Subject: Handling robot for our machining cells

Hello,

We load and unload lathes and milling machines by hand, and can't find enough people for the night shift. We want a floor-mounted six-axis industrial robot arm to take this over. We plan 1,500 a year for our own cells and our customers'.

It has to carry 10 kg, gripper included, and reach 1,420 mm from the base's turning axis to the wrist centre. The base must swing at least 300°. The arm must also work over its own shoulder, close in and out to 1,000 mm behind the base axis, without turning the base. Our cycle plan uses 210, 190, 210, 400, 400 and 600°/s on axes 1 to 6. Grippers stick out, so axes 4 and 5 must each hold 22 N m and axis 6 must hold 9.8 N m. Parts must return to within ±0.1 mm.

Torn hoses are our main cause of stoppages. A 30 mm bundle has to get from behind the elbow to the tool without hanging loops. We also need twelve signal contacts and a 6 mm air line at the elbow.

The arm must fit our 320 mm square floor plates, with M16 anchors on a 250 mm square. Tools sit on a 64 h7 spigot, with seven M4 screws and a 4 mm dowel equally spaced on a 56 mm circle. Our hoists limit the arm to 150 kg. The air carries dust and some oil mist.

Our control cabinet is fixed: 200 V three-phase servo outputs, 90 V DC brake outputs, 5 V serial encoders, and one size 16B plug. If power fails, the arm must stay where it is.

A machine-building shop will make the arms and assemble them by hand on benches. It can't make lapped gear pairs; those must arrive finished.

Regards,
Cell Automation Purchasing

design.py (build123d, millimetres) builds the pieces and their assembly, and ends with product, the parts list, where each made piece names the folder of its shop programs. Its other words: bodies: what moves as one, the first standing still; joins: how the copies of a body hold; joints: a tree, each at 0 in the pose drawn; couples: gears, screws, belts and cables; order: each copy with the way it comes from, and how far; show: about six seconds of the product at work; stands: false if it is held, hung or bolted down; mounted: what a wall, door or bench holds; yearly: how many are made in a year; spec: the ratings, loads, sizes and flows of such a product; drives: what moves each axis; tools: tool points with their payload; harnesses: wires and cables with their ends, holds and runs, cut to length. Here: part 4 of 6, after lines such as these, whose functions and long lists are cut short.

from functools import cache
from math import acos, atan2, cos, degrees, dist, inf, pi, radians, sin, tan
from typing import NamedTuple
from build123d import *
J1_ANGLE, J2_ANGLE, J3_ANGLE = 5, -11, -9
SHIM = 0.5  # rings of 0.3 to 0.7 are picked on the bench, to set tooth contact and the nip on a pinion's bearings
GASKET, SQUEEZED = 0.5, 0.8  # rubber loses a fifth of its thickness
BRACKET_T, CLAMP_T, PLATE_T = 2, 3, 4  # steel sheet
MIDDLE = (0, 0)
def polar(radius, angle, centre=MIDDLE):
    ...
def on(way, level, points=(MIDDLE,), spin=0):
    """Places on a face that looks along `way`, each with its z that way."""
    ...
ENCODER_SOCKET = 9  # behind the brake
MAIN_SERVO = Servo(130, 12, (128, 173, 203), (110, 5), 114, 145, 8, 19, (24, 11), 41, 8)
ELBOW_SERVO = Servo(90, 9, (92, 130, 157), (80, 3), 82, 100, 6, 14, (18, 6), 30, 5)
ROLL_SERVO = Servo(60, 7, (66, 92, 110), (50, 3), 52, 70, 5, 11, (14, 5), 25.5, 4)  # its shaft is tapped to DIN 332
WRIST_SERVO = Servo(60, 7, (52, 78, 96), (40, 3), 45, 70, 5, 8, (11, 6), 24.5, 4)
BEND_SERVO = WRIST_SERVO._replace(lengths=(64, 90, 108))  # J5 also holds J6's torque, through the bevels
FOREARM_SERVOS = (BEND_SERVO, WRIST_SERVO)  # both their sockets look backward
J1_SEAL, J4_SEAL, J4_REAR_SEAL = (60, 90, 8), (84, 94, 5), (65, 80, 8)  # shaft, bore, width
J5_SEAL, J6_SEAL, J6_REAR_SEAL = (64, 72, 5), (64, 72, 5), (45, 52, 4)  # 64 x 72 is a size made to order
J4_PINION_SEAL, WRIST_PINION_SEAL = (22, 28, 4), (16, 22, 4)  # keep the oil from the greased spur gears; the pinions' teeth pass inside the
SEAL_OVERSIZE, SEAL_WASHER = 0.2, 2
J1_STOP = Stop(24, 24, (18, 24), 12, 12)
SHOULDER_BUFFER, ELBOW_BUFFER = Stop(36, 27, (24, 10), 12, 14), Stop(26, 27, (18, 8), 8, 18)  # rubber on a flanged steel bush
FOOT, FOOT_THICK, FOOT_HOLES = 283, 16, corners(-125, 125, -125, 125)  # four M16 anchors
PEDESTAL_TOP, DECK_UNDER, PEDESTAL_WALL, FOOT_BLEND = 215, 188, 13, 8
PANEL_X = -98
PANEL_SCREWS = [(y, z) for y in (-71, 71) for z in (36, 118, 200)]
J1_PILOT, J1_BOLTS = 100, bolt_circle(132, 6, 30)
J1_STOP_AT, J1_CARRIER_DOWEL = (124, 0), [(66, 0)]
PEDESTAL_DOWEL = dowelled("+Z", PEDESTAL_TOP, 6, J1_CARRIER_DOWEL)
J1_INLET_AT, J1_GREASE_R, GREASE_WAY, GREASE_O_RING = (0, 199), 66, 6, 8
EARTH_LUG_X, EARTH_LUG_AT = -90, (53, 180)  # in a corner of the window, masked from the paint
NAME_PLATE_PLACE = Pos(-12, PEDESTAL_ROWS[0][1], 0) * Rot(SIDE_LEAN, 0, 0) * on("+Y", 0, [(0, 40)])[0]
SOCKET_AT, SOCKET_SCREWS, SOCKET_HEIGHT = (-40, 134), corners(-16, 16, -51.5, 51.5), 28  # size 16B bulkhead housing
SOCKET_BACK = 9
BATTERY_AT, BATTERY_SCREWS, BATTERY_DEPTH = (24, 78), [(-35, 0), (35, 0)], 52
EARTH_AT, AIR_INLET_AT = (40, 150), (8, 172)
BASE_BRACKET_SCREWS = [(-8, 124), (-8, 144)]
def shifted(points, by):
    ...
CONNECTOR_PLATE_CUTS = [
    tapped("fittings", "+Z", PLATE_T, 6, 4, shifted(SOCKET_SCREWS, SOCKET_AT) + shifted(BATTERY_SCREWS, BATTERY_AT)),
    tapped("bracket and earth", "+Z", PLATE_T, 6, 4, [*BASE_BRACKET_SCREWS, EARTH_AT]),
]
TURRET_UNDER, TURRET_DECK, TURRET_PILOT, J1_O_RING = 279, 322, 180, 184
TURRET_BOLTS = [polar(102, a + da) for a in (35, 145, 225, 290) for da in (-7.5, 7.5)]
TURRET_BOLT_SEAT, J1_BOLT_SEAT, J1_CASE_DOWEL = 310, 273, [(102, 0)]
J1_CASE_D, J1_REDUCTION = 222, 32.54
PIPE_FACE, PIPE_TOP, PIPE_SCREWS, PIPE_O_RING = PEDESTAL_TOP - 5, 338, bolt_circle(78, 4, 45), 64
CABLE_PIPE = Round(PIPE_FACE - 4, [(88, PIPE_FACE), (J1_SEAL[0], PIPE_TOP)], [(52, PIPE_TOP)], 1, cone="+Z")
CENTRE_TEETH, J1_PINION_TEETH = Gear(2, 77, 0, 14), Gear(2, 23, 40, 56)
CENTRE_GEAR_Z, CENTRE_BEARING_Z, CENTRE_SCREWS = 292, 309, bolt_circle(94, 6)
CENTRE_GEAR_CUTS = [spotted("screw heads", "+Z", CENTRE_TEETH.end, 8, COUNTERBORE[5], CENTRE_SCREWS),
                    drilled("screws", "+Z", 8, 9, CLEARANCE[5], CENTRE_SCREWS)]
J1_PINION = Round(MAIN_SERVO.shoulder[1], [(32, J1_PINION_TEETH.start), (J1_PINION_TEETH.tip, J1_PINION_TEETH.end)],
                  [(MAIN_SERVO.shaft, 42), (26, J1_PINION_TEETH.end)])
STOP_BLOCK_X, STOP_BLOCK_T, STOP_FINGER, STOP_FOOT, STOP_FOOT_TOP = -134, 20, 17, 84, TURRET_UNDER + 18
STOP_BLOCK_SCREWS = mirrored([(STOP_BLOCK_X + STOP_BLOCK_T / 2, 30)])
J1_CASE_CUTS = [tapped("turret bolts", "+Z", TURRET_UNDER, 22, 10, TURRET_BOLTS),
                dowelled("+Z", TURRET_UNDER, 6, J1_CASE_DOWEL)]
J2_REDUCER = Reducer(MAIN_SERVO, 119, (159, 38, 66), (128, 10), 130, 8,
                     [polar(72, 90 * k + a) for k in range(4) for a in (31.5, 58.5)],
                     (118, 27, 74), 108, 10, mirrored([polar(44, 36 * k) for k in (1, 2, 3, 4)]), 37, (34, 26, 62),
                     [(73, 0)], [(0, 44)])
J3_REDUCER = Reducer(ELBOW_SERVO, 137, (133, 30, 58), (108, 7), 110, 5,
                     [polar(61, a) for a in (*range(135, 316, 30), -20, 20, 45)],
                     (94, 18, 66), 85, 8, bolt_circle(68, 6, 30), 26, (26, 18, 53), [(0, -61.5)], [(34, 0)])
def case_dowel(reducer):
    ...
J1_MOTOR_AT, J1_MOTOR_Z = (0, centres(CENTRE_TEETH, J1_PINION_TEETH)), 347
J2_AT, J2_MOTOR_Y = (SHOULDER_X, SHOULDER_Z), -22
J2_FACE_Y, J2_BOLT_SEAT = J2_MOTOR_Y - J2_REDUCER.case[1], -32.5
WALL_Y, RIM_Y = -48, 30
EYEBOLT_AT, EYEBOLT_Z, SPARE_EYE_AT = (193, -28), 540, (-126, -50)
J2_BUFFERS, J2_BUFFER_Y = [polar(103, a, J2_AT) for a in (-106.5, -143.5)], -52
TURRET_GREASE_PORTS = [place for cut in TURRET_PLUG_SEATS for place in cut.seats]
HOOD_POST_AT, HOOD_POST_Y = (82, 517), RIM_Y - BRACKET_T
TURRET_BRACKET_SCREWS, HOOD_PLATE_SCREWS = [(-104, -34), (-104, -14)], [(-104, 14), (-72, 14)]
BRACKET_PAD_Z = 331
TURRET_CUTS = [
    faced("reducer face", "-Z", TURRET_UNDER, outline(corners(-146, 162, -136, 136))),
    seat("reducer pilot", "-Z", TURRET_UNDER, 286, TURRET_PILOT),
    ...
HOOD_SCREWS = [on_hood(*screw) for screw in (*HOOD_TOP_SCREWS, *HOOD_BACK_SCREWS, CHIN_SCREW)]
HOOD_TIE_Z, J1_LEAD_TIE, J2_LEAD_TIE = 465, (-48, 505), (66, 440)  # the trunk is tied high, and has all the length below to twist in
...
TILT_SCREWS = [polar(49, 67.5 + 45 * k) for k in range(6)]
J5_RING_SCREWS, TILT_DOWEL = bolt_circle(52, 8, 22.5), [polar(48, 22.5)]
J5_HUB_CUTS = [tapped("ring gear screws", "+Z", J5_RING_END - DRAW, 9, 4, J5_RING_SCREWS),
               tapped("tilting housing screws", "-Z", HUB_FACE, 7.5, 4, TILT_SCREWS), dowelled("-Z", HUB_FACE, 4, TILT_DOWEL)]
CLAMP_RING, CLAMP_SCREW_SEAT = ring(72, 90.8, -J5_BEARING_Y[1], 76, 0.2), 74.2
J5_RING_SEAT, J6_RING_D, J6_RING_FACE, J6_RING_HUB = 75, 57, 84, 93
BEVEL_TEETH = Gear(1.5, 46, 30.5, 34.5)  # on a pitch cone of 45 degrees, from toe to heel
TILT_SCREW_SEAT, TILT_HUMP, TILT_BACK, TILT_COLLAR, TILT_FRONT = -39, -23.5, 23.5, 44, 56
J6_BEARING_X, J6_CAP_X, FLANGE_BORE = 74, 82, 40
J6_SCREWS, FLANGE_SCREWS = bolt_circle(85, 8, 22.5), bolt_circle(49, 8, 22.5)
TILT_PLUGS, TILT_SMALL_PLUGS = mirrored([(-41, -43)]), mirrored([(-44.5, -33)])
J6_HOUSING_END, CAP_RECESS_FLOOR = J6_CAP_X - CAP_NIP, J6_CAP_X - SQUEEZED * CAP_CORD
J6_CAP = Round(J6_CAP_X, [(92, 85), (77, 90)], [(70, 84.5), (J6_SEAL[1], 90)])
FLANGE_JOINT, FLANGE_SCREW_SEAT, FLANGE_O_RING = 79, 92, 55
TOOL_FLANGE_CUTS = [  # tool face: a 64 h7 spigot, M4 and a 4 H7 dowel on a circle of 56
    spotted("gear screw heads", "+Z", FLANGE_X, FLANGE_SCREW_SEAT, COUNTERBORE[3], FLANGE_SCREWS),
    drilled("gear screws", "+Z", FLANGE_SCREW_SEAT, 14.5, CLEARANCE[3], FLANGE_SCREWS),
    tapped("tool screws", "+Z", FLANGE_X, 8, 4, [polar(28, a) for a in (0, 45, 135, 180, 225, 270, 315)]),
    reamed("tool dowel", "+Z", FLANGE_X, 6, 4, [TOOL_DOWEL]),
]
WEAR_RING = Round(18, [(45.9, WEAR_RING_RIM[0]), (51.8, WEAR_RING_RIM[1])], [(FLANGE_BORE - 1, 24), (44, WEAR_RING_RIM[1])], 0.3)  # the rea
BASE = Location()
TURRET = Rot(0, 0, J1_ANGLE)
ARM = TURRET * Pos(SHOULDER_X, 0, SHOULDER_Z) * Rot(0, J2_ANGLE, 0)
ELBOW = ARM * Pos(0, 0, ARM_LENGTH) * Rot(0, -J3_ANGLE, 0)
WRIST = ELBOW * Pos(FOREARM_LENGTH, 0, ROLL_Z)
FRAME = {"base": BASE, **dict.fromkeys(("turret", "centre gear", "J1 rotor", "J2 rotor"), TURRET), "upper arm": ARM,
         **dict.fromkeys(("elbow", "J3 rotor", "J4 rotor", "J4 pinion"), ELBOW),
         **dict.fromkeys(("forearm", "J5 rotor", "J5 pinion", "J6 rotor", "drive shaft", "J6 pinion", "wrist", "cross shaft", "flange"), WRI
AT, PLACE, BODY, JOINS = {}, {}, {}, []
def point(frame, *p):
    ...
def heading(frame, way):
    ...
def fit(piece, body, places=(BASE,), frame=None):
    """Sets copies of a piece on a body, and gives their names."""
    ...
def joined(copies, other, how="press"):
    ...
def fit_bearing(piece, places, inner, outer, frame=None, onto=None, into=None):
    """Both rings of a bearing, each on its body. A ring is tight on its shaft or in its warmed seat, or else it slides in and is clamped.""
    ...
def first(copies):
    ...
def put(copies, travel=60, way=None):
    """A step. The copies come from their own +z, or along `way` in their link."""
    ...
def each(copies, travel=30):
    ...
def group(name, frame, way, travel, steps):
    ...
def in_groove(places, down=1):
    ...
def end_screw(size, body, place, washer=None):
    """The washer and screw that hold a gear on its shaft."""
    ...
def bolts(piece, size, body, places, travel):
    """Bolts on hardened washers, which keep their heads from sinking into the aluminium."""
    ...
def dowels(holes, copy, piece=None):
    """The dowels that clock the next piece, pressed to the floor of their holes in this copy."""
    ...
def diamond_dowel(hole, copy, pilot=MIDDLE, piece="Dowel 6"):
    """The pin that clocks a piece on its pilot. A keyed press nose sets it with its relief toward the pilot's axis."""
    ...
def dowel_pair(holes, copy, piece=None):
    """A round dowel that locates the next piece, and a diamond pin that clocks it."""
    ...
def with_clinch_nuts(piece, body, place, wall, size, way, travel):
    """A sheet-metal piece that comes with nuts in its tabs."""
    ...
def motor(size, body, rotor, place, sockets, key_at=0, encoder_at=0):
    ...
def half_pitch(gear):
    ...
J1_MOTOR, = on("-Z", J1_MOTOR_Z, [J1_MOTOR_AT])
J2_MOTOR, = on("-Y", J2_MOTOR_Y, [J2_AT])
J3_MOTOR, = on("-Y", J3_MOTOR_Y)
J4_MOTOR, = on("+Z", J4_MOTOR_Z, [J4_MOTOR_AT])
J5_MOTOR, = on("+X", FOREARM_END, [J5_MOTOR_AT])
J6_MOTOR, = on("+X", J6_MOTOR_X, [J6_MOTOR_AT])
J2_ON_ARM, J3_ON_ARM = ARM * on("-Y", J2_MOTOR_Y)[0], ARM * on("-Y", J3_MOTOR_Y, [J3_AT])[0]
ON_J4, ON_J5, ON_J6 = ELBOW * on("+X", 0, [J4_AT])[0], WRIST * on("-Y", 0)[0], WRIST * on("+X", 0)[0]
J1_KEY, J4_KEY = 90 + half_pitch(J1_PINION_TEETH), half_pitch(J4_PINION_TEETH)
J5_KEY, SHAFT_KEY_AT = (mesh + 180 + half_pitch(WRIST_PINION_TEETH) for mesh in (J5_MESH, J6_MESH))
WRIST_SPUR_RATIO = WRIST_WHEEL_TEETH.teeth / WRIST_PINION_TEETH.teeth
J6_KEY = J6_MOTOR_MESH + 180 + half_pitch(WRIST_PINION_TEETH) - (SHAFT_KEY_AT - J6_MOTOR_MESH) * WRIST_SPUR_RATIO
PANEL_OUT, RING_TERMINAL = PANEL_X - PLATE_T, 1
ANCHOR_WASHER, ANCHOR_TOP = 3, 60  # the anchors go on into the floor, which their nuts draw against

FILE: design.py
BASE_STEPS = [
    first(fit("Pedestal", "base")),
    put(fit("Anchor stud", "base", on("+Z", ANCHOR_TOP, FOOT_HOLES))),
    put(fit("Anchor washer", "base", on("+Z", FOOT_THICK, FOOT_HOLES))),
    put(fit("Anchor nut", "base", on("+Z", FOOT_THICK + ANCHOR_WASHER, FOOT_HOLES))),
    diamond_dowel(PEDESTAL_DOWEL, "Pedestal-1"),
    put(fit("Oil plug", "base", on("-X", PANEL_X, [J1_INLET_AT]))),
    put(fit("Grease way O-ring", "base", in_groove(on("+Z", PEDESTAL_TOP, [(-J1_GREASE_R, 0)])))),
    *group("J1 reducer", BASE, "+Z", 150, [
        first(fit("J1 reducer carrier", "base") + fit("J1 reducer case", "turret") + fit("J1 reducer sun", "centre gear", [Rot(0, 0, 90)])),
        put(fit("Pipe O-ring", "base", in_groove(on("-Z", PIPE_FACE)))),
        put(fit("Cable pipe", "base"), 140, "-Z"),
        put(fit("Pipe screw", "base", on("-Z", CABLE_PIPE.start, PIPE_SCREWS))),
        diamond_dowel(J1_CASE_CUTS[1], "J1 reducer case-1")]),
    put(fit("Seal washer", "base", on("+Z", J1_BOLT_SEAT, J1_BOLTS)), 80),
    put(fit("J1 reducer bolt", "base", on("+Z", J1_BOLT_SEAT + SEAL_WASHER, J1_BOLTS)), 150),
    put(fit("J1 stop", "base", on("+Z", PEDESTAL_TOP, [J1_STOP_AT])), 130),
    put(fit("Stop bolt", "base", on("+Z", PEDESTAL_TOP + J1_STOP.head_seat, [J1_STOP_AT])), 140),
    put(fit("Centre gear", "centre gear", on("+Z", CENTRE_GEAR_Z, spin=90))),
    put(fit("Centre gear screw", "centre gear", on("+Z", CENTRE_GEAR_CUTS[0].floor, CENTRE_SCREWS), PLACE["Centre gear-1"])),
    put(fit_bearing("Centre bearing", on("+Z", CENTRE_BEARING_Z), "centre gear", "turret", onto="Centre gear-1", into="Turret-1")),
    put(fit("J1 reducer O-ring", "turret", in_groove(on("+Z", TURRET_UNDER))), 70),
    *group("turret", BASE, "+Z", 80, [
        first(fit("Turret", "turret")),
        put(joined(fit("J1 lip seal", "turret", on("-Z", TURRET_CUTS[4].floor)), "Turret-1")),
        put(fit("J1 stop block", "turret", on("+X", STOP_BLOCK_X)), 40, "-Z"),
        *bolts("Stop block screw", 10, "turret", on("-Z", TURRET_UNDER, STOP_BLOCK_SCREWS), 80)]),
    *bolts("Turret bolt", 10, "turret", on("+Z", TURRET_BOLT_SEAT, TURRET_BOLTS), 290),
    put(fit("Buffer", "turret", on("-Y", J2_BUFFER_Y, J2_BUFFERS)), 90),
    put(fit("Buffer bolt", "turret", on("-Y", J2_BUFFER_Y - SHOULDER_BUFFER.head_seat, J2_BUFFERS)), 110),
    *each(fit("Sealing bolt M8", "turret", TURRET_GREASE_PORTS)),
]

ARM_STEPS = [
    *group("upper arm", TURRET, "-Y", 120, [
        first(fit("Upper arm", "upper arm")),
        *each(joined(fit("Core plug", "upper arm", CORE_HOLES), "Upper arm-1"), 80),
        *[diamond_dowel(hole, "Upper arm-1", pilot) for hole, pilot in zip(ARM_DOWELS, (MIDDLE, J3_AT))],
        put(fit("J2 carrier O-ring", "upper arm", in_groove(on("+Z", J2_REDUCER.carrier[2])), J2_ON_ARM), 60, "+Y"),
        *group("J2 reducer", ARM, "+Y", 60, [  # its pin is pressed on the bench, with the case's far face on the anvil
            first(fit("J2 reducer case", "turret", [J2_MOTOR]) + fit("J2 reducer carrier", "upper arm", frame=J2_ON_ARM)),
            diamond_dowel(case_dowel(J2_REDUCER), "J2 reducer case-1")]),
        put(fit("J2 carrier bolt", "upper arm", on("-Z", J2_REDUCER.carrier_seat, J2_REDUCER.carrier_bolts), J2_ON_ARM), 80),
        put(fit("J2 case O-ring", "turret", in_groove(on("+Y", J2_FACE_Y, [J2_AT])))),
        put(fit("J3 carrier O-ring", "upper arm", in_groove(on("+Z", J3_REDUCER.carrier[2])), J3_ON_ARM), 80, "+Y"),
        *group("J3 reducer", ARM, "+Y", 80, [
            first(fit("J3 reducer case", "elbow", [J3_MOTOR]) + fit("J3 reducer carrier", "upper arm", frame=J3_ON_ARM)),
            diamond_dowel(case_dowel(J3_REDUCER), "J3 reducer case-1")]),
        put(fit("J3 carrier bolt", "upper arm", on("-Z", J3_REDUCER.carrier_seat, J3_REDUCER.carrier_bolts), J3_ON_ARM), 90),
        put(fit("J3 case O-ring", "elbow", in_groove(on("+Y", J3_FACE_Y)))),
        put(fit("Sealing bolt M8", "upper arm", on("-Y", HUB_Y + 3, J2_GREASE) + on("-Y", HEAD_Y + 3, [J3_AT])), 90)]),
    *bolts("J2 case bolt", 8, "turret", on("+Y", J2_BOLT_SEAT, shifted(J2_REDUCER.case_bolts, J2_AT)), 250),
    *group("J2 motor", TURRET, "+Y", 270, [
        *motor("Main", "turret", "J2 rotor", J2_MOTOR, -90),
        put(fit("J2 reducer input gear", "J2 rotor", [J2_MOTOR])),
        put(fit("J2 draw bolt", "J2 rotor", [J2_MOTOR * Pos(0, 0, J2_REDUCER.input[2])]))]),
    put(fit("Main motor screw", "turret", on("+Y", J2_MOTOR_Y + MAIN_SERVO.flange, MAIN_SERVO.bolts(J2_AT))), 230),
    *group("J1 motor", TURRET, "+Z", 260, [
        *motor("Main", "turret", "J1 rotor", J1_MOTOR, 180, J1_KEY),
        put(fit("J1 pinion", "J1 rotor", [J1_MOTOR * Rot(0, 0, J1_KEY)])),
        *end_screw(8, "J1 rotor", J1_MOTOR * Pos(0, 0, J1_PINION.bore[0][1]))]),
    put(fit("Main motor screw", "turret", on("+Z", J1_MOTOR_Z + MAIN_SERVO.flange, MAIN_SERVO.bolts(J1_MOTOR_AT))), 230),
    put(fit("Eyebolt", "turret", on("+Z", EYEBOLT_Z, [EYEBOLT_AT], -25))),
]

J4_PINION_FIT = ("J4 pinion", "elbow", ELBOW, "J4 hypoid pinion-1")
ELBOW_STEPS = [
    *group("elbow", ELBOW, "+Y", 80, [
        first(fit("Elbow casing", "elbow")),
        put(fit("Tie mount", "elbow", on("+Y", CHEEK_INNER, [TIE_MOUNT_AT])), 150),
        put(fit("Tie mount screw", "elbow", on("+Y", CHEEK_INNER + TIE_MOUNT_SEAT, [TIE_MOUNT_AT])), 150),
        put(joined(fit("J4 pinion lip seal", "elbow", on("+Z", J4_SEAL_FLOOR - J4_PINION_SEAL[2], [J4_HYPOID_AT])), "Elbow casing-1"), 200, "-Z"),
        put(fit_bearing("J4 bearing", on("+Z", ROLL_BEARING_X), "forearm", "elbow", ON_J4), 250, "-X"),
        put(fit("J4 clamp ring", "elbow", on("-Z", ROLL_BEARING_X), ON_J4), 230),
        put(fit("J4 clamp screw", "elbow", on("-Z", ROLL_BEARING_X - PLATE_T, J4_CLAMP_SCREWS), ON_J4), 230),
        put(fit("Roll tube", "forearm", frame=ON_J4), 100),
        diamond_dowel(ROLL_TUBE_CUTS[1], "Roll tube-1"),
        *group("J4 ring gear", ELBOW, "-X", 230, [
            first(fit("J4 ring gear", "forearm", frame=ON_J4)),
            put(fit("J4 mesh shim", "forearm", on("+Z", ROLL_BEARING_X - SHIM), ON_J4))]),
        put(fit("Ring gear screw", "forearm", on("-Z", RING_SCREW_SEAT, J4_RING_SCREWS), ON_J4), 230),
        *group("bearing carrier", ELBOW, "-X", 200, [
            first(fit("Bearing carrier", "elbow", frame=ON_J4)),
            put(joined(fit("J4 rear lip seal", "elbow", on("+Z", BEARING_CARRIER.bore[1][1] - J4_REAR_SEAL[2]), ON_J4), "Bearing carrier-1"), 30, "-X"),
            put(fit("Carrier O-ring", "elbow", on("+Z", CARRIER_GROOVE + 1.3), ON_J4))]),
        put(fit("Carrier screw", "elbow", on("-Z", BEARING_CARRIER.start, CARRIER_SCREWS), ON_J4), 200),
        put(joined(fit("J4 lip seal", "elbow", on("-Z", GEARBOX_FRONT - 1), ON_J4), "Elbow casing-1"), 30, "+X"),  # over a fitting sleeve
        put(fit("J4 pinion shim", "elbow", on("-Z", J4_SHOULDER + SHIM, [J4_HYPOID_AT])), 200),  # sets the mounting distance
        *group("J4 pinion", ELBOW, "-Z", 230, [
            first(fit("J4 hypoid pinion", "J4 pinion", on("+Z", 0, [J4_HYPOID_AT], 180))),
            put(fit_bearing("J4 pinion bearing", on("+Z", J4_BEARINGS_Z[1], [J4_HYPOID_AT]), *J4_PINION_FIT), 60, "-Z"),
            put(fit("J4 inner spacer", "J4 pinion", on("-Z", J4_BEARINGS_Z[1], [J4_HYPOID_AT]))),
            put(fit("J4 outer spacer", "elbow", on("-Z", J4_BEARINGS_Z[1], [J4_HYPOID_AT]))),
            put(fit_bearing("J4 pinion bearing", on("+Z", J4_BEARINGS_Z[0], [J4_HYPOID_AT]), *J4_PINION_FIT), 60, "-Z"),
            put(fit("J4 wheel key", "J4 pinion", frame=PLACE["J4 hypoid pinion-1"]), 20, "-X")]),
        put(fit("J4 pinion shim", "elbow", on("-Z", J4_BEARINGS_Z[0], [J4_HYPOID_AT])), 170),  # sets the nip
        put(fit("J4 bearing retainer", "elbow", on("-Z", J4_RETAINER_Z, [J4_HYPOID_AT])), 170),

        put(fit("J4 retainer screw", "elbow", on("-Z", J4_RETAINER_Z - J4_RETAINER.end, shifted(J4_RETAINER_SCREWS, J4_HYPOID_AT))), 180),
        put(fit("J4 spur wheel", "J4 pinion", on("-Z", J4_BEARINGS_Z[0], [J4_HYPOID_AT], 180)), 170),
        *end_screw(5, "J4 pinion", on("-Z", J4_BEARINGS_Z[0] - J4_WHEEL.end, [J4_HYPOID_AT])[0]),
        *dowel_pair(J4_PLATE_DOWELS, "Elbow casing-1"),
        put(fit("J4 motor plate", "elbow"), 140, "-Z"),
        put(fit("J4 plate screw", "elbow", on("-Z", J4_MOTOR_Z, J4_PLATE_SCREWS)), 150),
        *group("J4 motor", ELBOW, "-Z", 170, [
            *motor("J4", "elbow", "J4 rotor", J4_MOTOR, 90, J4_KEY),
            put(fit("J4 spur pinion", "J4 rotor", [J4_MOTOR * Rot(0, 0, J4_KEY)])),
            *end_screw(ROLL_SERVO.end_screw, "J4 rotor", J4_MOTOR * Pos(0, 0, J4_PINION.end), "Wide gear washer M4")]),
        put(fit("Small motor screw", "elbow", on("-Z", J4_MOTOR_Z - ROLL_SERVO.flange, ROLL_SERVO.bolts(J4_MOTOR_AT))), 140),
        put(fit("Sight glass", "elbow", on("+Y", GEARBOX_PAD, [SIGHT_GLASS_AT]))),
        put(fit("Oil plug", "elbow", on("+X", GEARBOX_FRONT, J4_OIL_PORTS))),
        put(fit("Sealing bolt M6", "elbow", J3_GREASE_SEAT.seats)),
        put(fit("Elbow buffer", "elbow", on("-Y", J3_BUFFER_Y, [J3_BUFFER]))),
        put(fit("Elbow buffer bolt", "elbow", on("-Y", J3_BUFFER_Y - ELBOW_BUFFER.head_seat, [J3_BUFFER])))]),
    *bolts("J3 case bolt", 5, "elbow", on("+Y", J3_BOLT_SEAT, J3_REDUCER.case_bolts), 200),
    *group("J3 motor", ELBOW, "+Y", 210, [
        *motor("J3", "elbow", "J3 rotor", J3_MOTOR, 0, encoder_at=45),
        put(fit("J3 reducer input gear", "J3 rotor", [J3_MOTOR])),
        put(fit("J3 draw bolt", "J3 rotor", [J3_MOTOR * Pos(0, 0, J3_REDUCER.input[2])]))]),
    put(fit("J3 motor screw", "elbow", on("+Y", J3_MOTOR_Y + ELBOW_SERVO.flange, ELBOW_SERVO.bolts())), 180),
    *group("forearm", WRIST, "+X", 130, [
        first(fit("Forearm", "forearm")),
        put(joined(fit("Conduit", "forearm", frame=ON_J4), "Forearm-1", "glue"), 50, "-X")]),
    *bolts("Forearm bolt", 6, "forearm", on("+X", COLLAR_END, FOREARM_BOLTS), 300),
    *group("lead drum", ELBOW, "-X", 160, [  # its screw is tightened in place, to 0.5 N m, with the short arm of a key
        first(fit("Lead drum", "forearm", [Pos(0, *J4_AT)], ELBOW)),
        put(fit("Drum set screw", "forearm", [DRUM_SCREW_MOUTH * Pos(0, 0, DRUM_SCREW[1] - DRUM_WALL)], PLACE["Lead drum-1"]), 30)]),
]


def hypoid_cartridge(axis, pinion, mesh, size, shim):
    """A wrist pinion with its two bearings and their spacers. The shim ahead sets its mounting distance, the one behind the nip."""
    body, at = f"{axis} pinion", [pinion.at]
    seats = (body, "forearm", WRIST, f"{axis} hypoid pinion-1")
    return [put(fit(shim, "forearm", on("-X", pinion.shoulder + SHIM, at)), 100),
            *group(body, WRIST, "-X", 130, [
                first(fit(f"{axis} hypoid pinion", body, on("+X", 0, at, mesh))),
                put(fit_bearing(f"{size} pinion bearing", on("+X", pinion.front, at), *seats), 80, "-X"),
                put(fit("Wrist inner spacer", body, on("-X", pinion.front, at)), 80),
                put(fit(f"{size} outer spacer", "forearm", on("-X", pinion.front, at)), 80),
                put(fit_bearing(f"{size} pinion bearing", on("+X", HYPOID_BACK, at), *seats), 40, "-X")]),
            put(fit(shim, "forearm", on("-X", HYPOID_BACK, at)))]


def wrist_gear(piece, body, place):
    return [put(fit(piece, body, [place]), 40), *end_screw(4, body, place * Pos(0, 0, WRIST_WHEEL.end))]


PINION_SEAT = Pos(0, 0, WRIST_SERVO.shoulder[1])
CROSS_TURN = on("+Z", 0, spin=half_pitch(BEVEL_TEETH))
SHAFT_FIT, CROSS_FIT = ("drive shaft", "forearm"), ("cross shaft", "wrist", ON_J5)
WRIST_STEPS = [
    *group("wrist unit", WRIST, "+X", 260, [
        first(fit("Wrist housing", "forearm")),
        put(joined(fit("J5 lip seal", "forearm", on("+Z", 57), ON_J5), "Wrist housing-1"), 50, "+Y"),
        put(joined(fit("Wrist pinion lip seal", "forearm", on("+X", HYPOID_SEAL_FLOOR - WRIST_PINION_SEAL[2], [J5_HYPOID_AT, J6_HYPOID_AT])),
                   "Wrist housing-1"), 100, "-X"),
        put(fit_bearing("Crossed roller bearing", on("-Y", J5_BEARING_Y[0]), "wrist", "forearm")),
        put(fit("Bearing clamp ring", "forearm", frame=ON_J5)),
        put(fit("Clamp ring screw", "forearm", on("-Y", -CLAMP_SCREW_SEAT, CLAMP_RING_SCREWS))),
        *group("J5 hub", WRIST, "+Y", 70, [
            first(fit("J5 hub", "wrist", frame=ON_J5)),
            dowels(J5_HUB_CUTS[-1], "J5 hub-1"),
            put(fit_bearing("Cross shaft bearing", on("-Z", CROSS_SHOULDER[0]), *CROSS_FIT, into="J5 hub-1"), 30),
            put(fit("Cross shaft spacer", "cross shaft", on("+Z", CROSS_SHOULDER[0]), ON_J5), 30),
            put(fit_bearing("Cross shaft bearing", on("+Z", CROSS_SHOULDER[1]), *CROSS_FIT, into="J5 hub-1"), 30),
            put(fit("Cross shaft shim", "cross shaft", on("-Z", HUB_BACK), ON_J5), 30),
            put(fit("Cross bevel gear", "cross shaft", CROSS_TURN, ON_J5), 50, "+Y")]),
        put(fit("Wrist mesh shim", "wrist", on("-Y", J5_BEARING_Y[1]))),
        put(fit("J5 ring gear", "wrist", frame=ON_J5)),
        put(fit("J5 ring screw", "wrist", on("+Z", J5_RING_SEAT, J5_RING_SCREWS), ON_J5)),
        put(fit("Cross shaft shim", "cross shaft", on("+Z", HUB_NOSE), ON_J5)),
        put(joined(fit("J6 ring gear", "cross shaft", CROSS_TURN, ON_J5), "Cross bevel gear-1")),
        *end_screw(8, "cross shaft", on("-Y", -J6_RING_HUB)[0]),
        *hypoid_cartridge("J5", J5_CARTRIDGE, J5_MESH, "J5", "J5 pinion shim"),
        *hypoid_cartridge("J6", J6_CARTRIDGE, J6_MESH, "Wrist", "Pinion shim"),
        put(fit("Wrist bearing retainer", "forearm", on("+X", WRIST_RETAINER_X - PLATE_T)), 40, "-X"),
        put(fit("Retainer screw", "forearm", on("-X", WRIST_RETAINER_X - PLATE_T, RETAINER_SCREWS))),
        *wrist_gear("Wrist spur wheel", "J5 pinion", on("-X", HYPOID_BACK, [J5_HYPOID_AT], -J5_MESH)[0]),
        *wrist_gear("Wrist spur wheel", "J6 pinion", on("-X", HYPOID_BACK, [J6_HYPOID_AT], -J6_MESH)[0]),
        put(joined(fit("Wrist dowel", "forearm", on("-X", WRIST_BACK + 8, WRIST_DOWELS)), "Wrist housing-1")),  # m6 pins in blind H7 holes
        *group("wrist drive", WRIST, "-X", 60, [
            first(fit("Wrist motor plate", "forearm")),
            put(fit_bearing("Shaft bearing", on("-X", SHAFT_SHOULDERS[1], [SHAFT_AT]), *SHAFT_FIT, into="Wrist motor plate-1"), 30),
            *group("J5 motor", WRIST, "-X", 60, [
                *motor("J5", "forearm", "J5 rotor", J5_MOTOR, 90, J5_KEY),
                *wrist_gear("Wrist spur pinion", "J5 rotor", J5_MOTOR * PINION_SEAT * Rot(0, 0, J5_KEY))]),
            put(fit("Small motor screw", "forearm", on("-X", FOREARM_END - WRIST_SERVO.flange, WRIST_SERVO.bolts(J5_MOTOR_AT))), 120),
            *group("drive shaft", WRIST, "-X", 130, [
                first(fit("Drive shaft", "drive shaft", on("+X", 0, [SHAFT_AT], SHAFT_KEY_AT))),
                put(fit("Shaft key", "drive shaft", [Pos(0, 0, z) for z in SHAFT_KEYS], PLACE["Drive shaft-1"]), 15,
                    (0, *polar(1, SHAFT_KEY_AT)))]),
            *wrist_gear("Wrist spur pinion", "drive shaft", on("+X", SHAFT_SHOULDERS[1], [SHAFT_AT], SHAFT_KEY_AT)[0]),
            put(fit("Gear case pillar", "forearm", on("+X", 0, PILLARS)), 130, "-X"),
            put(fit("Pillar screw", "forearm", on("+X", PILLAR_SCREW_SEAT, PILLARS))),
            *group("gear case", WRIST, "-X", 40, [
                first(fit("J6 gear case", "forearm")),
                put(fit_bearing("Shaft bearing", on("+X", SHAFT_SHOULDERS[0] + SHIM, [SHAFT_AT]), *SHAFT_FIT), 30),
                *dowel_pair(GEAR_CASE_CUTS[3], "J6 gear case-1", "Case dowel")]),  # pins in blind H7 holes
            put(fit("Drive shaft shim", "drive shaft", on("-X", SHAFT_SHOULDERS[0] + SHIM, [SHAFT_AT]))),
            *wrist_gear("Wrist spur wheel", "drive shaft", on("-X", SHAFT_SHOULDERS[0], [SHAFT_AT], -SHAFT_KEY_AT)[0]),
            put(fit("J6 gear case lid", "forearm"), 30, "-X"),
            *group("J6 motor", WRIST, "-X", 60, [
                *motor("Wrist", "forearm", "J6 rotor", J6_MOTOR, 90, J6_KEY),
                *wrist_gear("Wrist spur pinion", "J6 rotor", J6_MOTOR * PINION_SEAT * Rot(0, 0, J6_KEY))]),
            put(fit("J6 motor screw", "forearm", on("-X", J6_MOTOR_X - WRIST_SERVO.flange, CASE_MOTOR_SCREWS)), 130),
            put(fit("Pillar bolt", "forearm", on("-X", J6_MOTOR_X - WRIST_SERVO.flange, PILLARS)), 160)]),
        *bolts("Wrist plate screw", 5, "forearm", on("+X", WRIST_BOLT_SEAT, WRIST_PLATE_SCREWS), 40),
        put(fit("Side cover gasket", "forearm", on("-Y", SIDE_SEAT))),
        put(fit("Wrist side cover", "forearm"), 40, "-Y"),
        put(fit("Side cover screw", "forearm", on("-Y", SIDE_COVER_CUTS[0].floor, SIDE_COVER_SCREWS))),
        put(fit("Sight glass", "forearm", on("-Y", SIDE_COVER_Y, [WRIST_GLASS_AT]))),
        put(fit("Sealing bolt M6", "forearm", on("-Y", WRIST_PLUG_SEAT, WRIST_PLUGS)))]),
    *bolts("Wrist bolt", 5, "forearm", on("+X", WRIST_BOLT_SEAT, WRIST_BOLTS), 60),  # all four 6 N m
    put(fit("Wrist bolt sleeve", "forearm", BOLT_WAYS.seats), 200),
    put(fit("Long wrist bolt", "forearm", on("-X", BOLT_WAYS.floor - BOLT_SLEEVE[2], WRIST_INNER_BOLTS)), 190),
    put(joined(fit("Bolt way plug", "forearm", BOLT_WAYS.places), "Forearm-1")),
    put(joined(fit("Gear case sleeve", "forearm", on("+Y", CASE_SIDE, CASE_SCREWS)), "Forearm-1", "glue"), 120),
    put(fit("Gear case screw", "forearm", on("+Y", FOREARM_IN, CASE_SCREWS)), 120),
    put(fit("Hub O-ring", "wrist", in_groove(on("-Y", -HUB_FACE))), 40, "+Y"),
    *group("tilting housing", WRIST, "+Y", 40, [
        first(fit("Tilting housing", "wrist")),
        put(fit("Wear ring", "wrist", frame=ON_J6)),
        put(joined(fit("J6 rear lip seal", "wrist", on("+Z", WEAR_RING.end), ON_J6), "Tilting housing-1")),
        put(fit("J6 housing O-ring", "wrist", in_groove(on("+X", TILT_FRONT)))),
        put(fit("Small blanking screw", "wrist", on("+X", TILT_FRONT, TILT_SMALL_PLUGS))),
        put(fit("Blanking screw", "wrist", on("+X", TILT_FRONT, TILT_PLUGS)))]),
    *bolts("Tilting housing screw", 4, "wrist", on("+Y", TILT_SCREW_SEAT, TILT_SCREWS), 120),  # 3.5 N m
    *group("J6 unit", WRIST, "+X", 60, [
        first(fit("J6 bearing housing", "wrist", frame=ON_J6)),
        put(fit_bearing("Crossed roller bearing", on("+X", J6_BEARING_X), "flange", "wrist")),
        put(fit("Wrist mesh shim", "flange", on("-X", J6_BEARING_X)), 40),
        put(fit("Flange bevel gear", "flange", frame=ON_J6), 40, "-X"),
        put(fit("Flange O-ring", "flange", in_groove(on("+X", FLANGE_JOINT)))),
        put(fit("Tool flange", "flange", frame=ON_J6)),
        dowels(TOOL_FLANGE_CUTS[-1], "Tool flange-1"),
        put(fit("Flange screw", "flange", on("+X", FLANGE_SCREW_SEAT, FLANGE_SCREWS)))]),
    put(fit("J6 cap O-ring", "wrist", on("+X", (CAP_RECESS_FLOOR + J6_CAP_X) / 2))),
    put(fit("J6 bearing cap", "wrist", frame=ON_J6)),
    put(fit("J6 housing screw", "wrist", on("+X", J6_CAP.outside[0][1], J6_SCREWS))),
    put(joined(fit("J6 lip seal", "wrist", on("-X", J6_CAP.bore[0][1] + J6_SEAL[2])), "J6 bearing cap-1"), 30, "+X"),  # over a fitting sleeve
]

BRACKET_STEPS = [
    *with_clinch_nuts("Hood plate", "turret", HOOD_PLATE_PLACE, HOOD_PLATE, 5, "+Z", 240),
    put(fit("Bracket screw", "turret", on("+Z", BRACKET_PAD_Z + BRACKET_T, HOOD_PLATE_SCREWS))),
    put(fit("Bracket screw", "turret", on("+Y", RIM_Y, [HOOD_POST_AT]))),
    put(fit("Turret cable bracket", "turret", on("+Z", BRACKET_PAD_Z)), 200),
    put(fit("Bracket screw", "turret", on("+Z", BRACKET_PAD_Z + PLATE_T, TURRET_BRACKET_SCREWS))),
    put(fit("Elbow clamp plate", "elbow", on("-Y", CHEEK_Y))),
    put(fit("Bracket screw", "elbow", on("-Y", CHEEK_Y - CLAMP_T, CLAMP_SCREWS))),
    put(fit("Forearm cable bracket", "forearm", on("-Y", WEB_BACK)), 90),
    put(fit("Forearm bracket screw", "forearm", on("-Y", WEB_BACK - BRACKET_T, FOREARM_BRACKET_SCREWS)), 90),
    put(fit("Cable entry plate", "elbow", [ENTRY]), 12),
    put(fit("Entry plate screw", "elbow", [ENTRY * Pos(*p, ENTRY_T) for p in ENTRY_SCREWS]), 12),
    put(fit("Grommet", "elbow", [ENTRY * Pos(*ENTRY_HOLE)]), 12),
]

COVER_STEPS = [
    put(fit("Pedestal earth screw", "base", on("-X", EARTH_LUG_X - RING_TERMINAL, [EARTH_LUG_AT]))),
    *group("connector plate", BASE, "-X", 120, [
        first(fit("Connector plate", "base", on("+X", PANEL_OUT))),
        put(fit("Main socket", "base", on("-X", PANEL_OUT, [SOCKET_AT], 180))),
        put(fit("Battery case", "base", on("-X", PANEL_OUT, [BATTERY_AT])), 100),
        put(fit("Socket screw", "base", on("-X", PANEL_OUT - 4, CONNECTOR_PLATE_CUTS[0].at))),
        put(fit("Air elbow", "base", on("-X", PANEL_OUT, [AIR_INLET_AT]))),
        put(fit("Air elbow nut", "base", on("+X", PANEL_X, [AIR_INLET_AT]))),
        put(fit("Base cable bracket", "base", on("+X", PANEL_X))),
        put(fit("Base bracket screw", "base", on("+X", PANEL_X + BRACKET_T, BASE_BRACKET_SCREWS))),
        put(fit("Earth screw", "base", on("+X", PANEL_X + RING_TERMINAL, [EARTH_AT])))]),
    put(fit("Connector plate screw", "base", on("-X", PANEL_OUT, PANEL_SCREWS))),
    put(fit("Arm earth screw", "upper arm", on("-Y", ARM_EARTH_Y - RING_TERMINAL, [ARM_EARTH_AT]))),
    put(fit("Harness cover", "upper arm", on("-Y", COVER_Y))),
    put(fit("Harness cover screw", "upper arm", on("-Y", COVER_Y - CLAMP_T, COVER_SCREWS))),
    put(joined(fit("Conduit V-ring", "forearm", on("+Z", GEARBOX_BACK), ON_J4), "Conduit-1"), 160, "-X"),
    put(fit("Gearbox back cover", "elbow", on("-X", GEARBOX_BACK, [J4_AT])), 160),
    put(fit("Back cover screw", "elbow", on("-X", GEARBOX_BACK - BACK_COVER_T, shifted(BACK_COVER_SCREWS, J4_AT))), 170),
    put(joined(fit("Conduit edge bush", "forearm", on("+Z", CONDUIT_X[0]), ON_J4), "Conduit-1"), 60, "-X"),
    put(fit("Elbow hood", "elbow"), 200, "+Y"),
    *each(fit("Elbow hood screw", "elbow", ELBOW_HOOD_SEATS)),
    *group("connector panel", ELBOW, "+Y", 80, [
        first(fit("Connector panel", "elbow", on("-Y", LUG_Y + BRACKET_T))),
        put(fit("User socket", "elbow", on("+Y", LUG_Y + BRACKET_T, [USER_SOCKET_AT]))),
        put(fit("User socket nut", "elbow", on("-Y", LUG_Y, [USER_SOCKET_AT], 12))),
        put(fit("Air elbow", "elbow", on("+Y", LUG_Y + BRACKET_T, [AIR_OUTLET_AT], -140))),
        put(fit("Air elbow nut", "elbow", on("-Y", LUG_Y, [AIR_OUTLET_AT])))]),
    put(fit("Bracket screw", "elbow", on("+Y", LUG_Y + BRACKET_T, LUG_SCREWS))),
    *with_clinch_nuts("Elbow cover", "elbow", ELBOW_COVER_PLACE, ELBOW_COVER, 4, "+X", 130),
    put(fit("Elbow cover screw", "elbow", on("+Y", LUG_Y + BRACKET_T, PANEL_COVER_SCREWS))),
    put(fit("Cheek screw", "elbow", on("-Y", CHEEK_Y, [CHEEK_SCREW]))),
    put(fit("Cable guide", "forearm"), 100, "+Y"),
    put(fit("Guide screw", "forearm", on("+Y", GUIDE_BOSS, GUIDE_SCREWS)), 100),
    put(fit("Guide tail screw", "forearm", on("+Y", FOREARM_IN + GUIDE_WALL, GUIDE_TAIL_SCREWS)), 100),
    put(fit("Motor cover gasket", "forearm", on("-Y", MID_SEAT))),
    put(fit("Forearm motor cover", "forearm", on("-Y", MID_SEAT - GASKET))),
    put(fit("Motor cover screw", "forearm", on("-Y", MID_SEAT - GASKET - BRACKET_T, MID_COVER_SCREWS))),
    put(fit("Root cover gasket", "forearm", on("-Y", ROOT_SEAT))),
    put(joined(fit("Step seal", "forearm", on("+X", FOREARM_STEP - STEP_SEAL_T)), "Forearm-1", "glue"), 40, "-Y"),
    put(fit("Forearm root cover", "forearm"), 60, "-Y"),
    put(fit("Root cover rear screw", "forearm", on("-Y", ROOT_SCREW_SEATS[0], ROOT_COVER_SCREWS[:2]))),
    put(fit("Root cover front screw", "forearm", on("-Y", ROOT_SCREW_SEATS[1], ROOT_COVER_SCREWS[2:]))),
    put(fit("Blanking screw", "forearm", TEST_PORT.places)),
    put(fit("Forearm blanking screw", "forearm", FOREARM_EQUIPMENT.places), 20),
    put(fit("Shoulder hood", "turret"), 200, "+Y"),
    *each(fit("Shoulder hood screw", "turret", HOOD_SCREWS)),
    put(joined(fit("Name plate", "base", [NAME_PLATE_PLACE]), "Pedestal-1", "glue")),
    put(fit("Main plug", "base", on("-X", PANEL_OUT - SOCKET_HEIGHT, [SOCKET_AT], 180))),
]


# ---------------------------------------------------------------- Joints and drives
def hinge(name, carrier, moves, at, way, limits=None, pose=0):
    joint = {"name": name, "type": "hinge", "on": carrier, "moves": moves,
             "at": point(FRAME[moves], *at), "axis": heading(FRAME[moves], way)}
    return {**joint, "range": [limit - pose for limit in limits]} if limits else joint


def spindle(body, carrier, place):
    return {"name": body, "type": "hinge", "on": carrier, "moves": body,
            "at": point(FRAME[body] * place), "axis": heading(FRAME[body] * place, "+Z")}


def couple(follows, drive, ratio, follower, driver, **more):
    return {"follows": follows, "drive": drive, "ratio": ratio, "between": [follower, driver], **more}

JOINTS = [
    hinge("J1", "base", "turret", (0, 0, TURRET_UNDER), "+Z", (-170, 170), J1_ANGLE),
    hinge("J2", "turret", "upper arm", (0, J2_ARM_Y, 0), "+Y", (-90, 160), J2_ANGLE),
    hinge("J3", "upper arm", "elbow", (0, J3_FACE_Y, 0), "-Y", (-90, 195), J3_ANGLE),
    hinge("J4", "elbow", "forearm", (FOREARM_ROOT, 0, 0), "+X", (-190, 190)),
    hinge("J5", "forearm", "wrist", (0, J5_BEARING_Y[0], 0), "-Y", (-190, 190)),
    hinge("J6", "wrist", "flange", (J6_CAP_X, 0, 0), "+X", (-360, 360)),
    spindle("centre gear", "turret", Pos(0, 0, CENTRE_BEARING_Z)),
    spindle("J1 rotor", "turret", J1_MOTOR),
    spindle("J2 rotor", "turret", J2_MOTOR),
    spindle("J3 rotor", "elbow", J3_MOTOR),
    spindle("J4 pinion", "elbow", on("+Z", J4_BEARINGS_Z[1], [J4_HYPOID_AT])[0]),
    spindle("J4 rotor", "elbow", J4_MOTOR),
    spindle("J5 pinion", "forearm", on("+X", J5_CARTRIDGE.front, [J5_HYPOID_AT])[0]),
    spindle("J5 rotor", "forearm", J5_MOTOR),
    spindle("cross shaft", "wrist", on("-Y", -HUB_FACE)[0]),
    spindle("J6 pinion", "forearm", on("+X", J6_CARTRIDGE.front, [J6_HYPOID_AT])[0]),
    spindle("drive shaft", "forearm", on("+X", FOREARM_END, [SHAFT_AT])[0]),
    spindle("J6 rotor", "forearm", J6_MOTOR),
]
J1_SPUR_RATIO = CENTRE_TEETH.teeth / J1_PINION_TEETH.teeth
J4_SPUR_RATIO = J4_WHEEL_TEETH.teeth / J4_PINION_TEETH.teeth
COUPLES = [
    couple("centre gear", "J1", -J1_REDUCTION, "J1 reducer sun-1", "J1 reducer carrier-1", unit=True),
    couple("J1 rotor", "centre gear", J1_SPUR_RATIO, "J1 pinion-1", "Centre gear-1"),
    couple("J2 rotor", "J2", -J2_REDUCER.ratio, "J2 reducer input gear-1", "J2 reducer carrier-1", unit=True),
    couple("J3 rotor", "J3", -J3_REDUCER.ratio, "J3 reducer input gear-1", "J3 reducer carrier-1", unit=True),
    couple("J4 pinion", "J4", J4_HYPOID_RATIO, "J4 hypoid pinion-1", "J4 ring gear-1", unit=True),
    couple("J4 rotor", "J4 pinion", -J4_SPUR_RATIO, "J4 spur pinion-1", "J4 spur wheel-1"),
    couple("J5 pinion", "J5", -J5_HYPOID_RATIO, "J5 hypoid pinion-1", "J5 ring gear-1", unit=True),
    couple("J5 rotor", "J5 pinion", -WRIST_SPUR_RATIO, "Wrist spur pinion-1", "Wrist spur wheel-1"),
    couple("cross shaft", "J6", -1, "Cross bevel gear-1", "Flange bevel gear-1"),
    couple("J6 pinion", "cross shaft", -J6_HYPOID_RATIO, "J6 hypoid pinion-1", "J6 ring gear-1", unit=True),  # it turns with J5 as well
    couple("drive shaft", "J6 pinion", -WRIST_SPUR_RATIO, "Wrist spur pinion-2", "Wrist spur wheel-2"),
    couple("J6 rotor", "drive shaft", -WRIST_SPUR_RATIO, "Wrist spur pinion-3", "Wrist spur wheel-3"),
]


J1_RATING, J2_RATING, J3_RATING = (490, 1225), (565, 1413), (245, 612)  # of the reducers, N m: without end, and to start and stop
CYCLOIDAL, HYPOID = 0.8, 0.75  # efficiencies, with one spur stage each


def drive(joint, size, copy, torque, ratio, efficiency, speed, limits=(inf, inf), **more):
    """Stall torque through the gearing, and two and a half times that for a moment. The amplifier keeps both within the gearing's limits."""
    stall = torque * ratio * efficiency
    return {"joint": joint, "by": [f"{size} motor stator-{copy}", f"{size} motor rotor-{copy}"],
            "rated": int(min(stall, limits[0])), "peak": int(min(2.5 * stall, limits[1])), "speed": speed, "brake": True, **more}


DRIVES = [
    drive("J1", "Main", 2, 8, J1_REDUCTION * J1_SPUR_RATIO, CYCLOIDAL, 210, J1_RATING),
    drive("J2", "Main", 1, 8, J2_REDUCER.ratio, CYCLOIDAL, 190, J2_RATING),
    drive("J3", "J3", 1, 2, J3_REDUCER.ratio, CYCLOIDAL, 210, J3_RATING),
    drive("J4", "J4", 1, 1, J4_HYPOID_RATIO * J4_SPUR_RATIO, HYPOID, 400),
    drive("J5", "J5", 1, 0.9, J5_HYPOID_RATIO * WRIST_SPUR_RATIO, HYPOID, 400, (inf, 80)),
    drive("J6", "Wrist", 1, 0.5, J6_HYPOID_RATIO * WRIST_SPUR_RATIO**2, 0.95 * HYPOID, 600, **{"with": "J5"}),  # two stages more
]


# ---------------------------------------------------------------- Wiring
# The controller's cabinet holds the amplifiers, the brake relays, the stop circuit and the supplies. Rails at the main socket:
#   motor power, 200 V three-phase, one amplifier an axis: J1 7.7 A and J2 8.2 A at their reducers' ratings, J3 3.3 A, J4 2.7 A, J5 2.5 A, J6 1.5 A; U, V and W
#   brakes, 90 V DC from the brake relay, 0.2 to 0.4 A each; two splices share out BK+ and BK-. The stop button drops amplifiers and brakes together
#   encoders, 5 V from the servo card, 0.2 A each, and its serial pair RQ and RQN; twisted pairs in a screen, whose drain wire FG has a contact at both ends
#   encoder back-up, 6 V from the battery case, under 1 mA; two splices share it out to the encoders' contacts
#   tool signals, 24 V from the controller's I/O, 0.2 A each; two thin cables of six cores to the user socket
#   protective earth, from the socket's frame to the pedestal, and by a splice to the connector plate, the upper arm and each motor
# Every flex lead and robot cable is bought in a torsion grade, rated for 360 degrees a metre each way; J1 twists them by 300
# The arm harness twists along J1 and passes J2 and J3 in sleeved loops. The wrist harness plugs into it under the elbow cover,
# so that it is renewed alone, and winds on the drum at J4 like a clock spring.
MOTOR_LEADS = {"J1": ("AWG14", 7.7), "J2": ("AWG14", 8.2), "J3": ("AWG20", 3.3), "J4": ("AWG22", 2.7), "J5": ("AWG22", 2.5), "J6": ("AWG22", 1.5)}
PHASES = {"U": "red", "V": "white", "W": "black"}
BRAKE_LEADS, BRAKE_AMPS = {"BK+": "yellow", "BK-": "blue"}, 0.4
ENCODER_CORES = {"5V": "red", "0V": "black", "RQ": "white", "RQN": "blue", "6V": "orange", "FG": "grey"}
ENCODER_CABLE = {"kind": "3x2x0.14 screened twisted-pair robot cable", "d": 4.6}
BACK_UP = {"6V": 1, "0V": 2}  # the nets that all encoders share with the battery case
SHARED = {"PE": 1, "BK+": 2, "BK-": 3}  # the nets that all motors share
USER_CORES = ["white", "brown", "green", "yellow", "grey", "pink"]
TRUNK_R, ARM_TRUNK_R, WRIST_TRUNK_R, LOOP_R = 13, 11, 5.2, 17
KEYED = "power and encoder plugs are of different series; like plugs by the leads' lengths"
WRIST_PLUGS_BY = {"power": "Micro-Fit 2x3", "encoder": "DF11 2x3"}
J5_RELAY = {"power": ("Micro-Fit 2x4", (-345, -56, 33)), "encoder": ("DF11 2x4", (-345, -72, 34))}
WRIST_PINS = {"J5": 1, "J6": 7}  # where each axis starts in the plugs under the elbow cover
ELBOW_RELAY = {"power": ("Micro-Fit 2x6", (78, -42, -12)), "encoder": ("DF11 2x7", (61, -43, -18))}
LOOP_COVER = "grey sleeve 32"
# The socket's modules, numbered in one row with the two earth terminals of their frame
POWER_POLES = range(1, 21)  # a double module for 16 A and 500 V: the phases and the brakes
TOOL_POLES = range(21, 33)  # 10 A, 250 V
ENCODER_POLES = range(33, 69)  # 4 A, 32 V, at the far end from the motors' contacts
MAIN_POLES = ENCODER_POLES[-1]


def plug(copy, by, at, out, row="+Y", **more):
    return {"on": copy, "by": by, "at": point(PLACE[copy], *at), "out": heading(PLACE[copy], out), "row": heading(PLACE[copy], row), **more}


def tie(copy, at, along, frame=None):
    frame = frame or FRAME[BODY[copy]]
    return {"tie": copy, "at": point(frame, *at), "along": heading(frame, along)}


def via(frame, *points):
    return [point(frame, *p) for p in points]


def motor_plugs(axis, size, copy, servo, power, signal, exits=(None, None)):
    stator, brake, encoder = servo.lengths
    sockets = [((servo.frame / 2 + 4, 0, -(stator + brake) / 2), "+X"), ((0.3 * servo.frame + 4, 0, -brake - ENCODER_SOCKET), "+X")]
    pieces = (f"{size} motor brake-{copy}", f"{size} motor encoder-{copy}")
    if servo in FOREARM_SERVOS:
        side = 7.5 if servo == WRIST_SERVO else -7.5
        sockets, pieces = [((23.2, y, -encoder), "-Z") for y in (side, -side)], pieces[:1] * 2
    return {f"{axis} {kind}": plug(piece, by, *socket, keyed=KEYED, **({"exit": heading(TURRET, way), "row": (0, 1, 1)} if way else {}))
            for kind, piece, by, socket, way in zip(("power", "encoder"), pieces, (power, signal), sockets, exits)}


def relay_plug(kind, out, **more):
    """Half of the plug pair under the root cover at which the J5 motor's leads part from the wrist harness."""
    return plug("Forearm-1", *J5_RELAY[kind], out, keyed=KEYED, **more)


def elbow_plugs(out, mates=None):
    """One half of each plug pair between the arm's harness and the wrist's."""
    return {f"wrist {kind}": plug("Elbow casing-1", *pair, out, "+X", keyed=KEYED, **({"mates": f"{mates}.wrist {kind}"} if mates else {}))
            for kind, pair in ELBOW_RELAY.items()}


def on_drum(angle):
    return DRUM_TIE_X, *polar(DRUM_D / 2 + WRIST_TRUNK_R + 0.4, angle, DRUM_AT)


COVER_TAIL_PLACE = PLACE["Harness cover-1"] * HARNESS_COVER.flanges[0].place(CLAMP_T)
CLAMP_TONGUE_PLACE = (PLACE["Elbow clamp plate-1"] * CLAMP_PLATE.flanges[0].place(CLAMP_T) * CLAMP_WEB.flanges[0].place(CLAMP_T)
                      * CLAMP_CHEEK.flanges[0].place(CLAMP_T))
ENDS = {
    "main": {**plug("Main socket-1", f"heavy-duty {MAIN_POLES + 2}", (0, 0, -SOCKET_BACK), "-Z", amps=16), "on": "Connector plate-1", "drawn": "Main socket-1"},
    "pedestal earth": {"on": "Pedestal earth screw-1", "by": "ring M4", "at": [EARTH_LUG_X, *EARTH_LUG_AT], "out": [0, -1, -1], "row": [-1, 0, 0]},
    "earth": {"on": "Earth screw-1", "by": "ring M4", "at": [PANEL_X, *EARTH_AT], "out": [0, 0, -1], "row": [1, 0, 0]},
    "arm earth": {"on": "Arm earth screw-1", "by": "ring M4", "at": point(PLACE["Arm earth screw-1"], 0, 0, -RING_TERMINAL),
                  "out": heading(ARM, "-Z"), "row": heading(ARM, "-Y")},
    "battery": plug("Battery case-1", "lead", (-29, 0, -31), "-X"),
    "splices": {"by": "splice", "body": "base", "at": [-60, -42, 100], "along": [0, 0, -1]},
    "power splices": {"by": "splice", "body": "base", "at": [-61, -36, SOCKET_AT[1]], "along": [1, 0.2, 0]},
    "air in": plug("Air elbow-1", "fitting", (0, 0, -10), "-Z"),
    **motor_plugs("J1", "Main", 2, MAIN_SERVO, "M17 6", "M8 6", ("-Z", "-Y")),
    **motor_plugs("J2", "Main", 1, MAIN_SERVO, "M17 6", "M8 6", ("-Y", "-X")),
    **motor_plugs("J3", "J3", 1, ELBOW_SERVO, "Mini-Fit 2x3", "DF11 2x3"),
    **motor_plugs("J4", "J4", 1, ROLL_SERVO, "Mini-Fit 2x3", "DF11 2x3"),
    **elbow_plugs("-Z", "Wrist harness"),
    "user": plug("User socket-1", "DF11 2x6", (0, 0, -9), "-Z"),
    "air out": plug("Air elbow-2", "fitting", (0, 0, -10), "-Z"),
}
HOLDS = {
    "base": tie("Base cable bracket-1", (-30, -20 - TRUNK_R, SOCKET_AT[1]), "+X"),
    "pipe": tie("Hood plate-1", (0, RIM_Y - BRACKET_T - TRUNK_R, HOOD_TIE_Z), "+Z"),
    "J1 lead": tie("Hood plate-1", (J1_LEAD_TIE[0], RIM_Y - BRACKET_T - 6, J1_LEAD_TIE[1]), "-X"),
    "J2 lead": tie("Hood plate-1", (J2_LEAD_TIE[0], RIM_Y - BRACKET_T - 6, J2_LEAD_TIE[1]), "-Z"),
    "turret": tie("Turret cable bracket-1", (TURRET_BRACKET_X + LOOP_R, *TURRET_TIE), (0, *polar(1, 180 + TURRET_TIE_DIP))),
    "arm foot": tie("Harness cover-1", (COVER_HALF, 70, -LOOP_R - 1), (0, -1, -0.6), COVER_TAIL_PLACE),
    "arm low": tie("Harness cover-1", (0, COVER_Y + ARM_TRUNK_R, COVER_TIES[0]), "+Z"),
    "arm high": tie("Harness cover-1", (0, COVER_Y + ARM_TRUNK_R, COVER_TIES[1]), "+Z"),
    "arm head": tie("Harness cover-1", (-17, COVER_Y + LOOP_R + 1, 548), (-0.65, -0.5, 0.8)),
    "elbow": tie("Elbow clamp plate-1", (7, 11, -LOOP_R), (0.45, -1, 0), CLAMP_TONGUE_PLACE),
    "fork": {"body": "elbow", "at": point(ELBOW, 140, -44, 41), "along": heading(ELBOW, (-0.1, 1, -0.3))},
    "motor bay": {"body": "elbow", "at": point(ELBOW, 136, 34, 38), "along": heading(ELBOW, (-0.3, 1, -0.1))},
}
RUNS = [
    ["main", 32.5, "power splices", 31.3, "base"],
    ["main", 55, "splices", 55, "battery"],
    ["power splices", 150, [-48, -28, 158], [-55, 5, 156], [-72, 28, 122], [-88, 38, 120], "earth"],
    ["main", 130, [-76, -36, 156], [-74, -8, 160], [-82, 25, 156], "pedestal earth"],
    ["air in", 122, [-58, 8, 172], [-62, -22, 168], "base"],
    {"via": ["base", 560, [35, -36, 126], [76, -8, 98], [62, 28, 72], [22, 26, 76], [2, 8, 115], [0, 4, 210], [0, 7, 330], "pipe"],
     "cover": "grey braid"},  # it keeps the leads from chafing in the pipe and lets them slide on each other
    {"via": ["pipe", 72, "J1 lead"], "cover": "sleeve"},
    {"via": ["J1 lead", 225, *via(TURRET, (-88, 16, 480), (-102, 28, 440), (-104, 62, 425), (-105, 98, 460)), "J1 power"], "cover": "sleeve"},
    ["J1 lead", 300, *via(TURRET, (-78, 8, 488), (-84, 8, 455), (-84, 34, 442), (-82, 54, 470), (-70, 60, 515)), "J1 encoder"],
    {"via": ["pipe", 140, *via(TURRET, (33, 16, 503)), "J2 lead"], "cover": "sleeve"},
    {"via": ["J2 lead", 245, *via(TURRET, (72, 12, 385), (90, 10, 355), (125, 24, 345), (150, 80, 345)), "J2 power"], "cover": "sleeve"},
    ["J2 lead", 295, *via(TURRET, (70, 12, 395), (86, 12, 364), (98, 42, 352), (88, 115, 365), (105, 156, 384)), "J2 encoder"],
    {"via": ["pipe", 230, *via(TURRET, (-8, 2, 502), (-28, -26, 508), (-42, -46, 472), (-42, -52, 425)), "turret"], "cover": "grey sleeve 22"},
    {"via": ["turret", 535, *via(TURRET, (-35, -135, 355), (-25, -205, 300), (30, -268, 305), (72, -268, 355), (100, -222, 430),
                                 (120, -192, 505)), "arm foot"], "cover": LOOP_COVER},
    {"via": ["arm foot", 134, "arm low", 222, "arm high", 86, "arm head"], "cover": "sleeve 21"},
    ["arm low", 68, "arm earth"],
    {"via": ["arm head", 440, *via(ELBOW, (-40, -230, -20), (-35, -280, 35), (15, -275, 95), (75, -205, 120)),
             "elbow"], "cover": LOOP_COVER},
    {"via": ["elbow", 109, "fork"], "cover": "grey sleeve 22"},
    ["fork", 82, "motor bay"],
    ["motor bay", 50, "user"],
    ["motor bay", 82, *via(ELBOW, (118, 56, 10)), "air out"],
    ["motor bay", 112, *via(ELBOW, (110, 56, 42), (78, 62, 20)), "J3 power"],
    ["motor bay", 140, *via(ELBOW, (114, 54, 36), (84, 58, 30), (62, 71, 32), (48, 85, 35)), "J3 encoder"],
    ["motor bay", 102, *via(ELBOW, (122, 58, 8), (108, 72, -20)), "J4 power"],
    ["motor bay", 125, *via(ELBOW, (120, 56, 0), (108, 58, -42)), "J4 encoder"],
    ["fork", 145, *via(ELBOW, (124, -28, 22), (116, -34, -8), (98, -38, -40)), "wrist power"],
    ["fork", 185, *via(ELBOW, (124, -22, 22), (118, -22, -25), (88, -28, -54)), "wrist encoder"],
]
WRIST_ENDS = {
    **elbow_plugs("+Z"),
    **{f"J5 {kind}": relay_plug(kind, "-X", mates=f"J5 {kind} lead.relay") for kind in J5_RELAY},
    **motor_plugs("J6", "Wrist", 1, WRIST_SERVO, *WRIST_PLUGS_BY.values()),
}
WRIST_HOLDS = {
    "cheek": tie("Tie mount-1", (TIE_MOUNT_AT[0], CHEEK_INNER + TIE_MOUNT_HEIGHT + WRIST_TRUNK_R + 0.4, TIE_MOUNT_AT[1]), "+X"),
    "grommet": {"by": "Grommet-1", "at": point(PLACE["Grommet-1"], 0, 0, 2), "along": heading(PLACE["Grommet-1"], "-Z")},
    "drum": tie("Lead drum-1", on_drum(DRUM_TIE_ANGLE), (0, *polar(1, DRUM_TIE_ANGLE - 90)), PLACE["Lead drum-1"]),
    "forearm": tie("Forearm cable bracket-1", (*FOREARM_TIE[:2], FOREARM_TIE[2] + WRIST_TRUNK_R), (1, -0.85, 0.05)),
}
COIL = [(80 + 1.7 * k, *polar(48, 180 - 45 * k, J4_AT)) for k in range(19)]
WRIST_RUNS = [
    ["wrist power", 60, "cheek"],
    ["wrist encoder", 80, "cheek"],
    {"via": ["cheek", 170, *via(ELBOW, (126, -44, 54), (132, -62, 76), (120, -64, 112), (96, -78, 122)), "grommet"], "cover": "sleeve"},
    {"via": ["grommet", 865, *via(ELBOW, *COIL), "drum"], "cover": "grey braid"},
    {"via": ["drum", 198, *via(PLACE["Lead drum-1"], (117, *polar(30, DRUM_THIN + 70)), (140, *polar(24.5, DRUM_THIN - 20))),
             *via(WRIST, (-462, -20, 14), (-438, -32, 15)), "forearm"], "cover": "tape"},
    ["forearm", 32, "J6 power"],
    ["forearm", 24.5, "J6 encoder"],
    ["forearm", 77, *via(WRIST, (-395, -55, 29)), "J5 power"],
    ["forearm", 82, *via(WRIST, (-390, -64, 28)), "J5 encoder"],
]


def power_leads(axis):
    size, amps = MOTOR_LEADS[axis]
    return [*[(f"{axis} {net}", f"{size} flex {colour}", amps) for net, colour in PHASES.items()], ("PE", f"{size} flex green-yellow", 0),
            *[(net, f"AWG22 flex {colour}", BRAKE_AMPS) for net, colour in BRAKE_LEADS.items()]]


def encoder_cable(axis, start, end, contacts, first_pin=1):
    cores = [[net if net in BACK_UP else f"{axis} {net}", str(next(contacts)), str(pin), colour, 0.2]
             for pin, (net, colour) in enumerate(ENCODER_CORES.items(), first_pin)]
    return {**ENCODER_CABLE, "from": start, "to": end, "cores": cores}


def j5_lead(kind, **leads):
    """Plugged into the J5 motor while the wrist unit is on the bench."""
    motor_end = motor_plugs("J5", "J5", 1, BEND_SERVO, *WRIST_PLUGS_BY.values())[f"J5 {kind}"]
    return {"name": f"J5 {kind} lead", "after": "Pillar bolt-1", "ends": {"motor": motor_end, "relay": relay_plug(kind, "+X")},
            "runs": [["motor", 92, "relay"]], **leads}


def connections():
    """The single wires and the cables. Each kind of circuit has its own module of the main socket."""
    power, signal = iter(POWER_POLES), iter(ENCODER_POLES)
    earth = f"power splices.{SHARED['PE']}"
    wires = [["PE", f"main.{MAIN_POLES + 1}", "pedestal earth.1", "AWG14 flex green-yellow"],
             ["PE", f"main.{MAIN_POLES + 2}", earth, "AWG14 flex green-yellow"],
             ["PE", earth, "earth.1", "AWG14 flex green-yellow"],
             ["PE", earth, "arm earth.1", "AWG18 flex green-yellow"],
             *[[net, f"main.{next(power)}", f"power splices.{SHARED[net]}", f"AWG20 flex {colour}", len(MOTOR_LEADS) * BRAKE_AMPS]
               for net, colour in BRAKE_LEADS.items()],
             *[[net, f"battery.{pin}", f"splices.{pin}", f"AWG22 {ENCODER_CORES[net]}", 0.001] for net, pin in BACK_UP.items()]]
    cables = [{"kind": "PU hose 6x4", "d": 6, "from": "air in", "to": "air out"}]
    for axis in MOTOR_LEADS:
        end, first_pin = ("wrist", WRIST_PINS[axis]) if axis in WRIST_PINS else (axis, 1)
        wires += [[net, f"power splices.{SHARED[net]}" if net in SHARED else f"main.{next(power)}", f"{end} power.{pin}", wire, amps]
                  for pin, (net, wire, amps) in enumerate(power_leads(axis), first_pin)]
        cables.append(encoder_cable(axis, "main", f"{end} encoder", signal, first_pin))
        wires += [[net, f"splices.{BACK_UP[net]}", f"main.{contact}", f"AWG26 flex {colour}", 0.001]
                  for net, contact, _, colour, _ in cables[-1]["cores"] if net in BACK_UP]
    cores = [[f"EE{pin}", str(contact), str(pin), colour, 0.2] for pin, (contact, colour) in enumerate(zip(TOOL_POLES, 2 * USER_CORES), 1)]
    cables += [{"kind": "6x0.14 robot cable", "from": "main", "to": "user", "cores": half} for half in (cores[:6], cores[6:])]
    return {"wires": wires, "cables": cables}
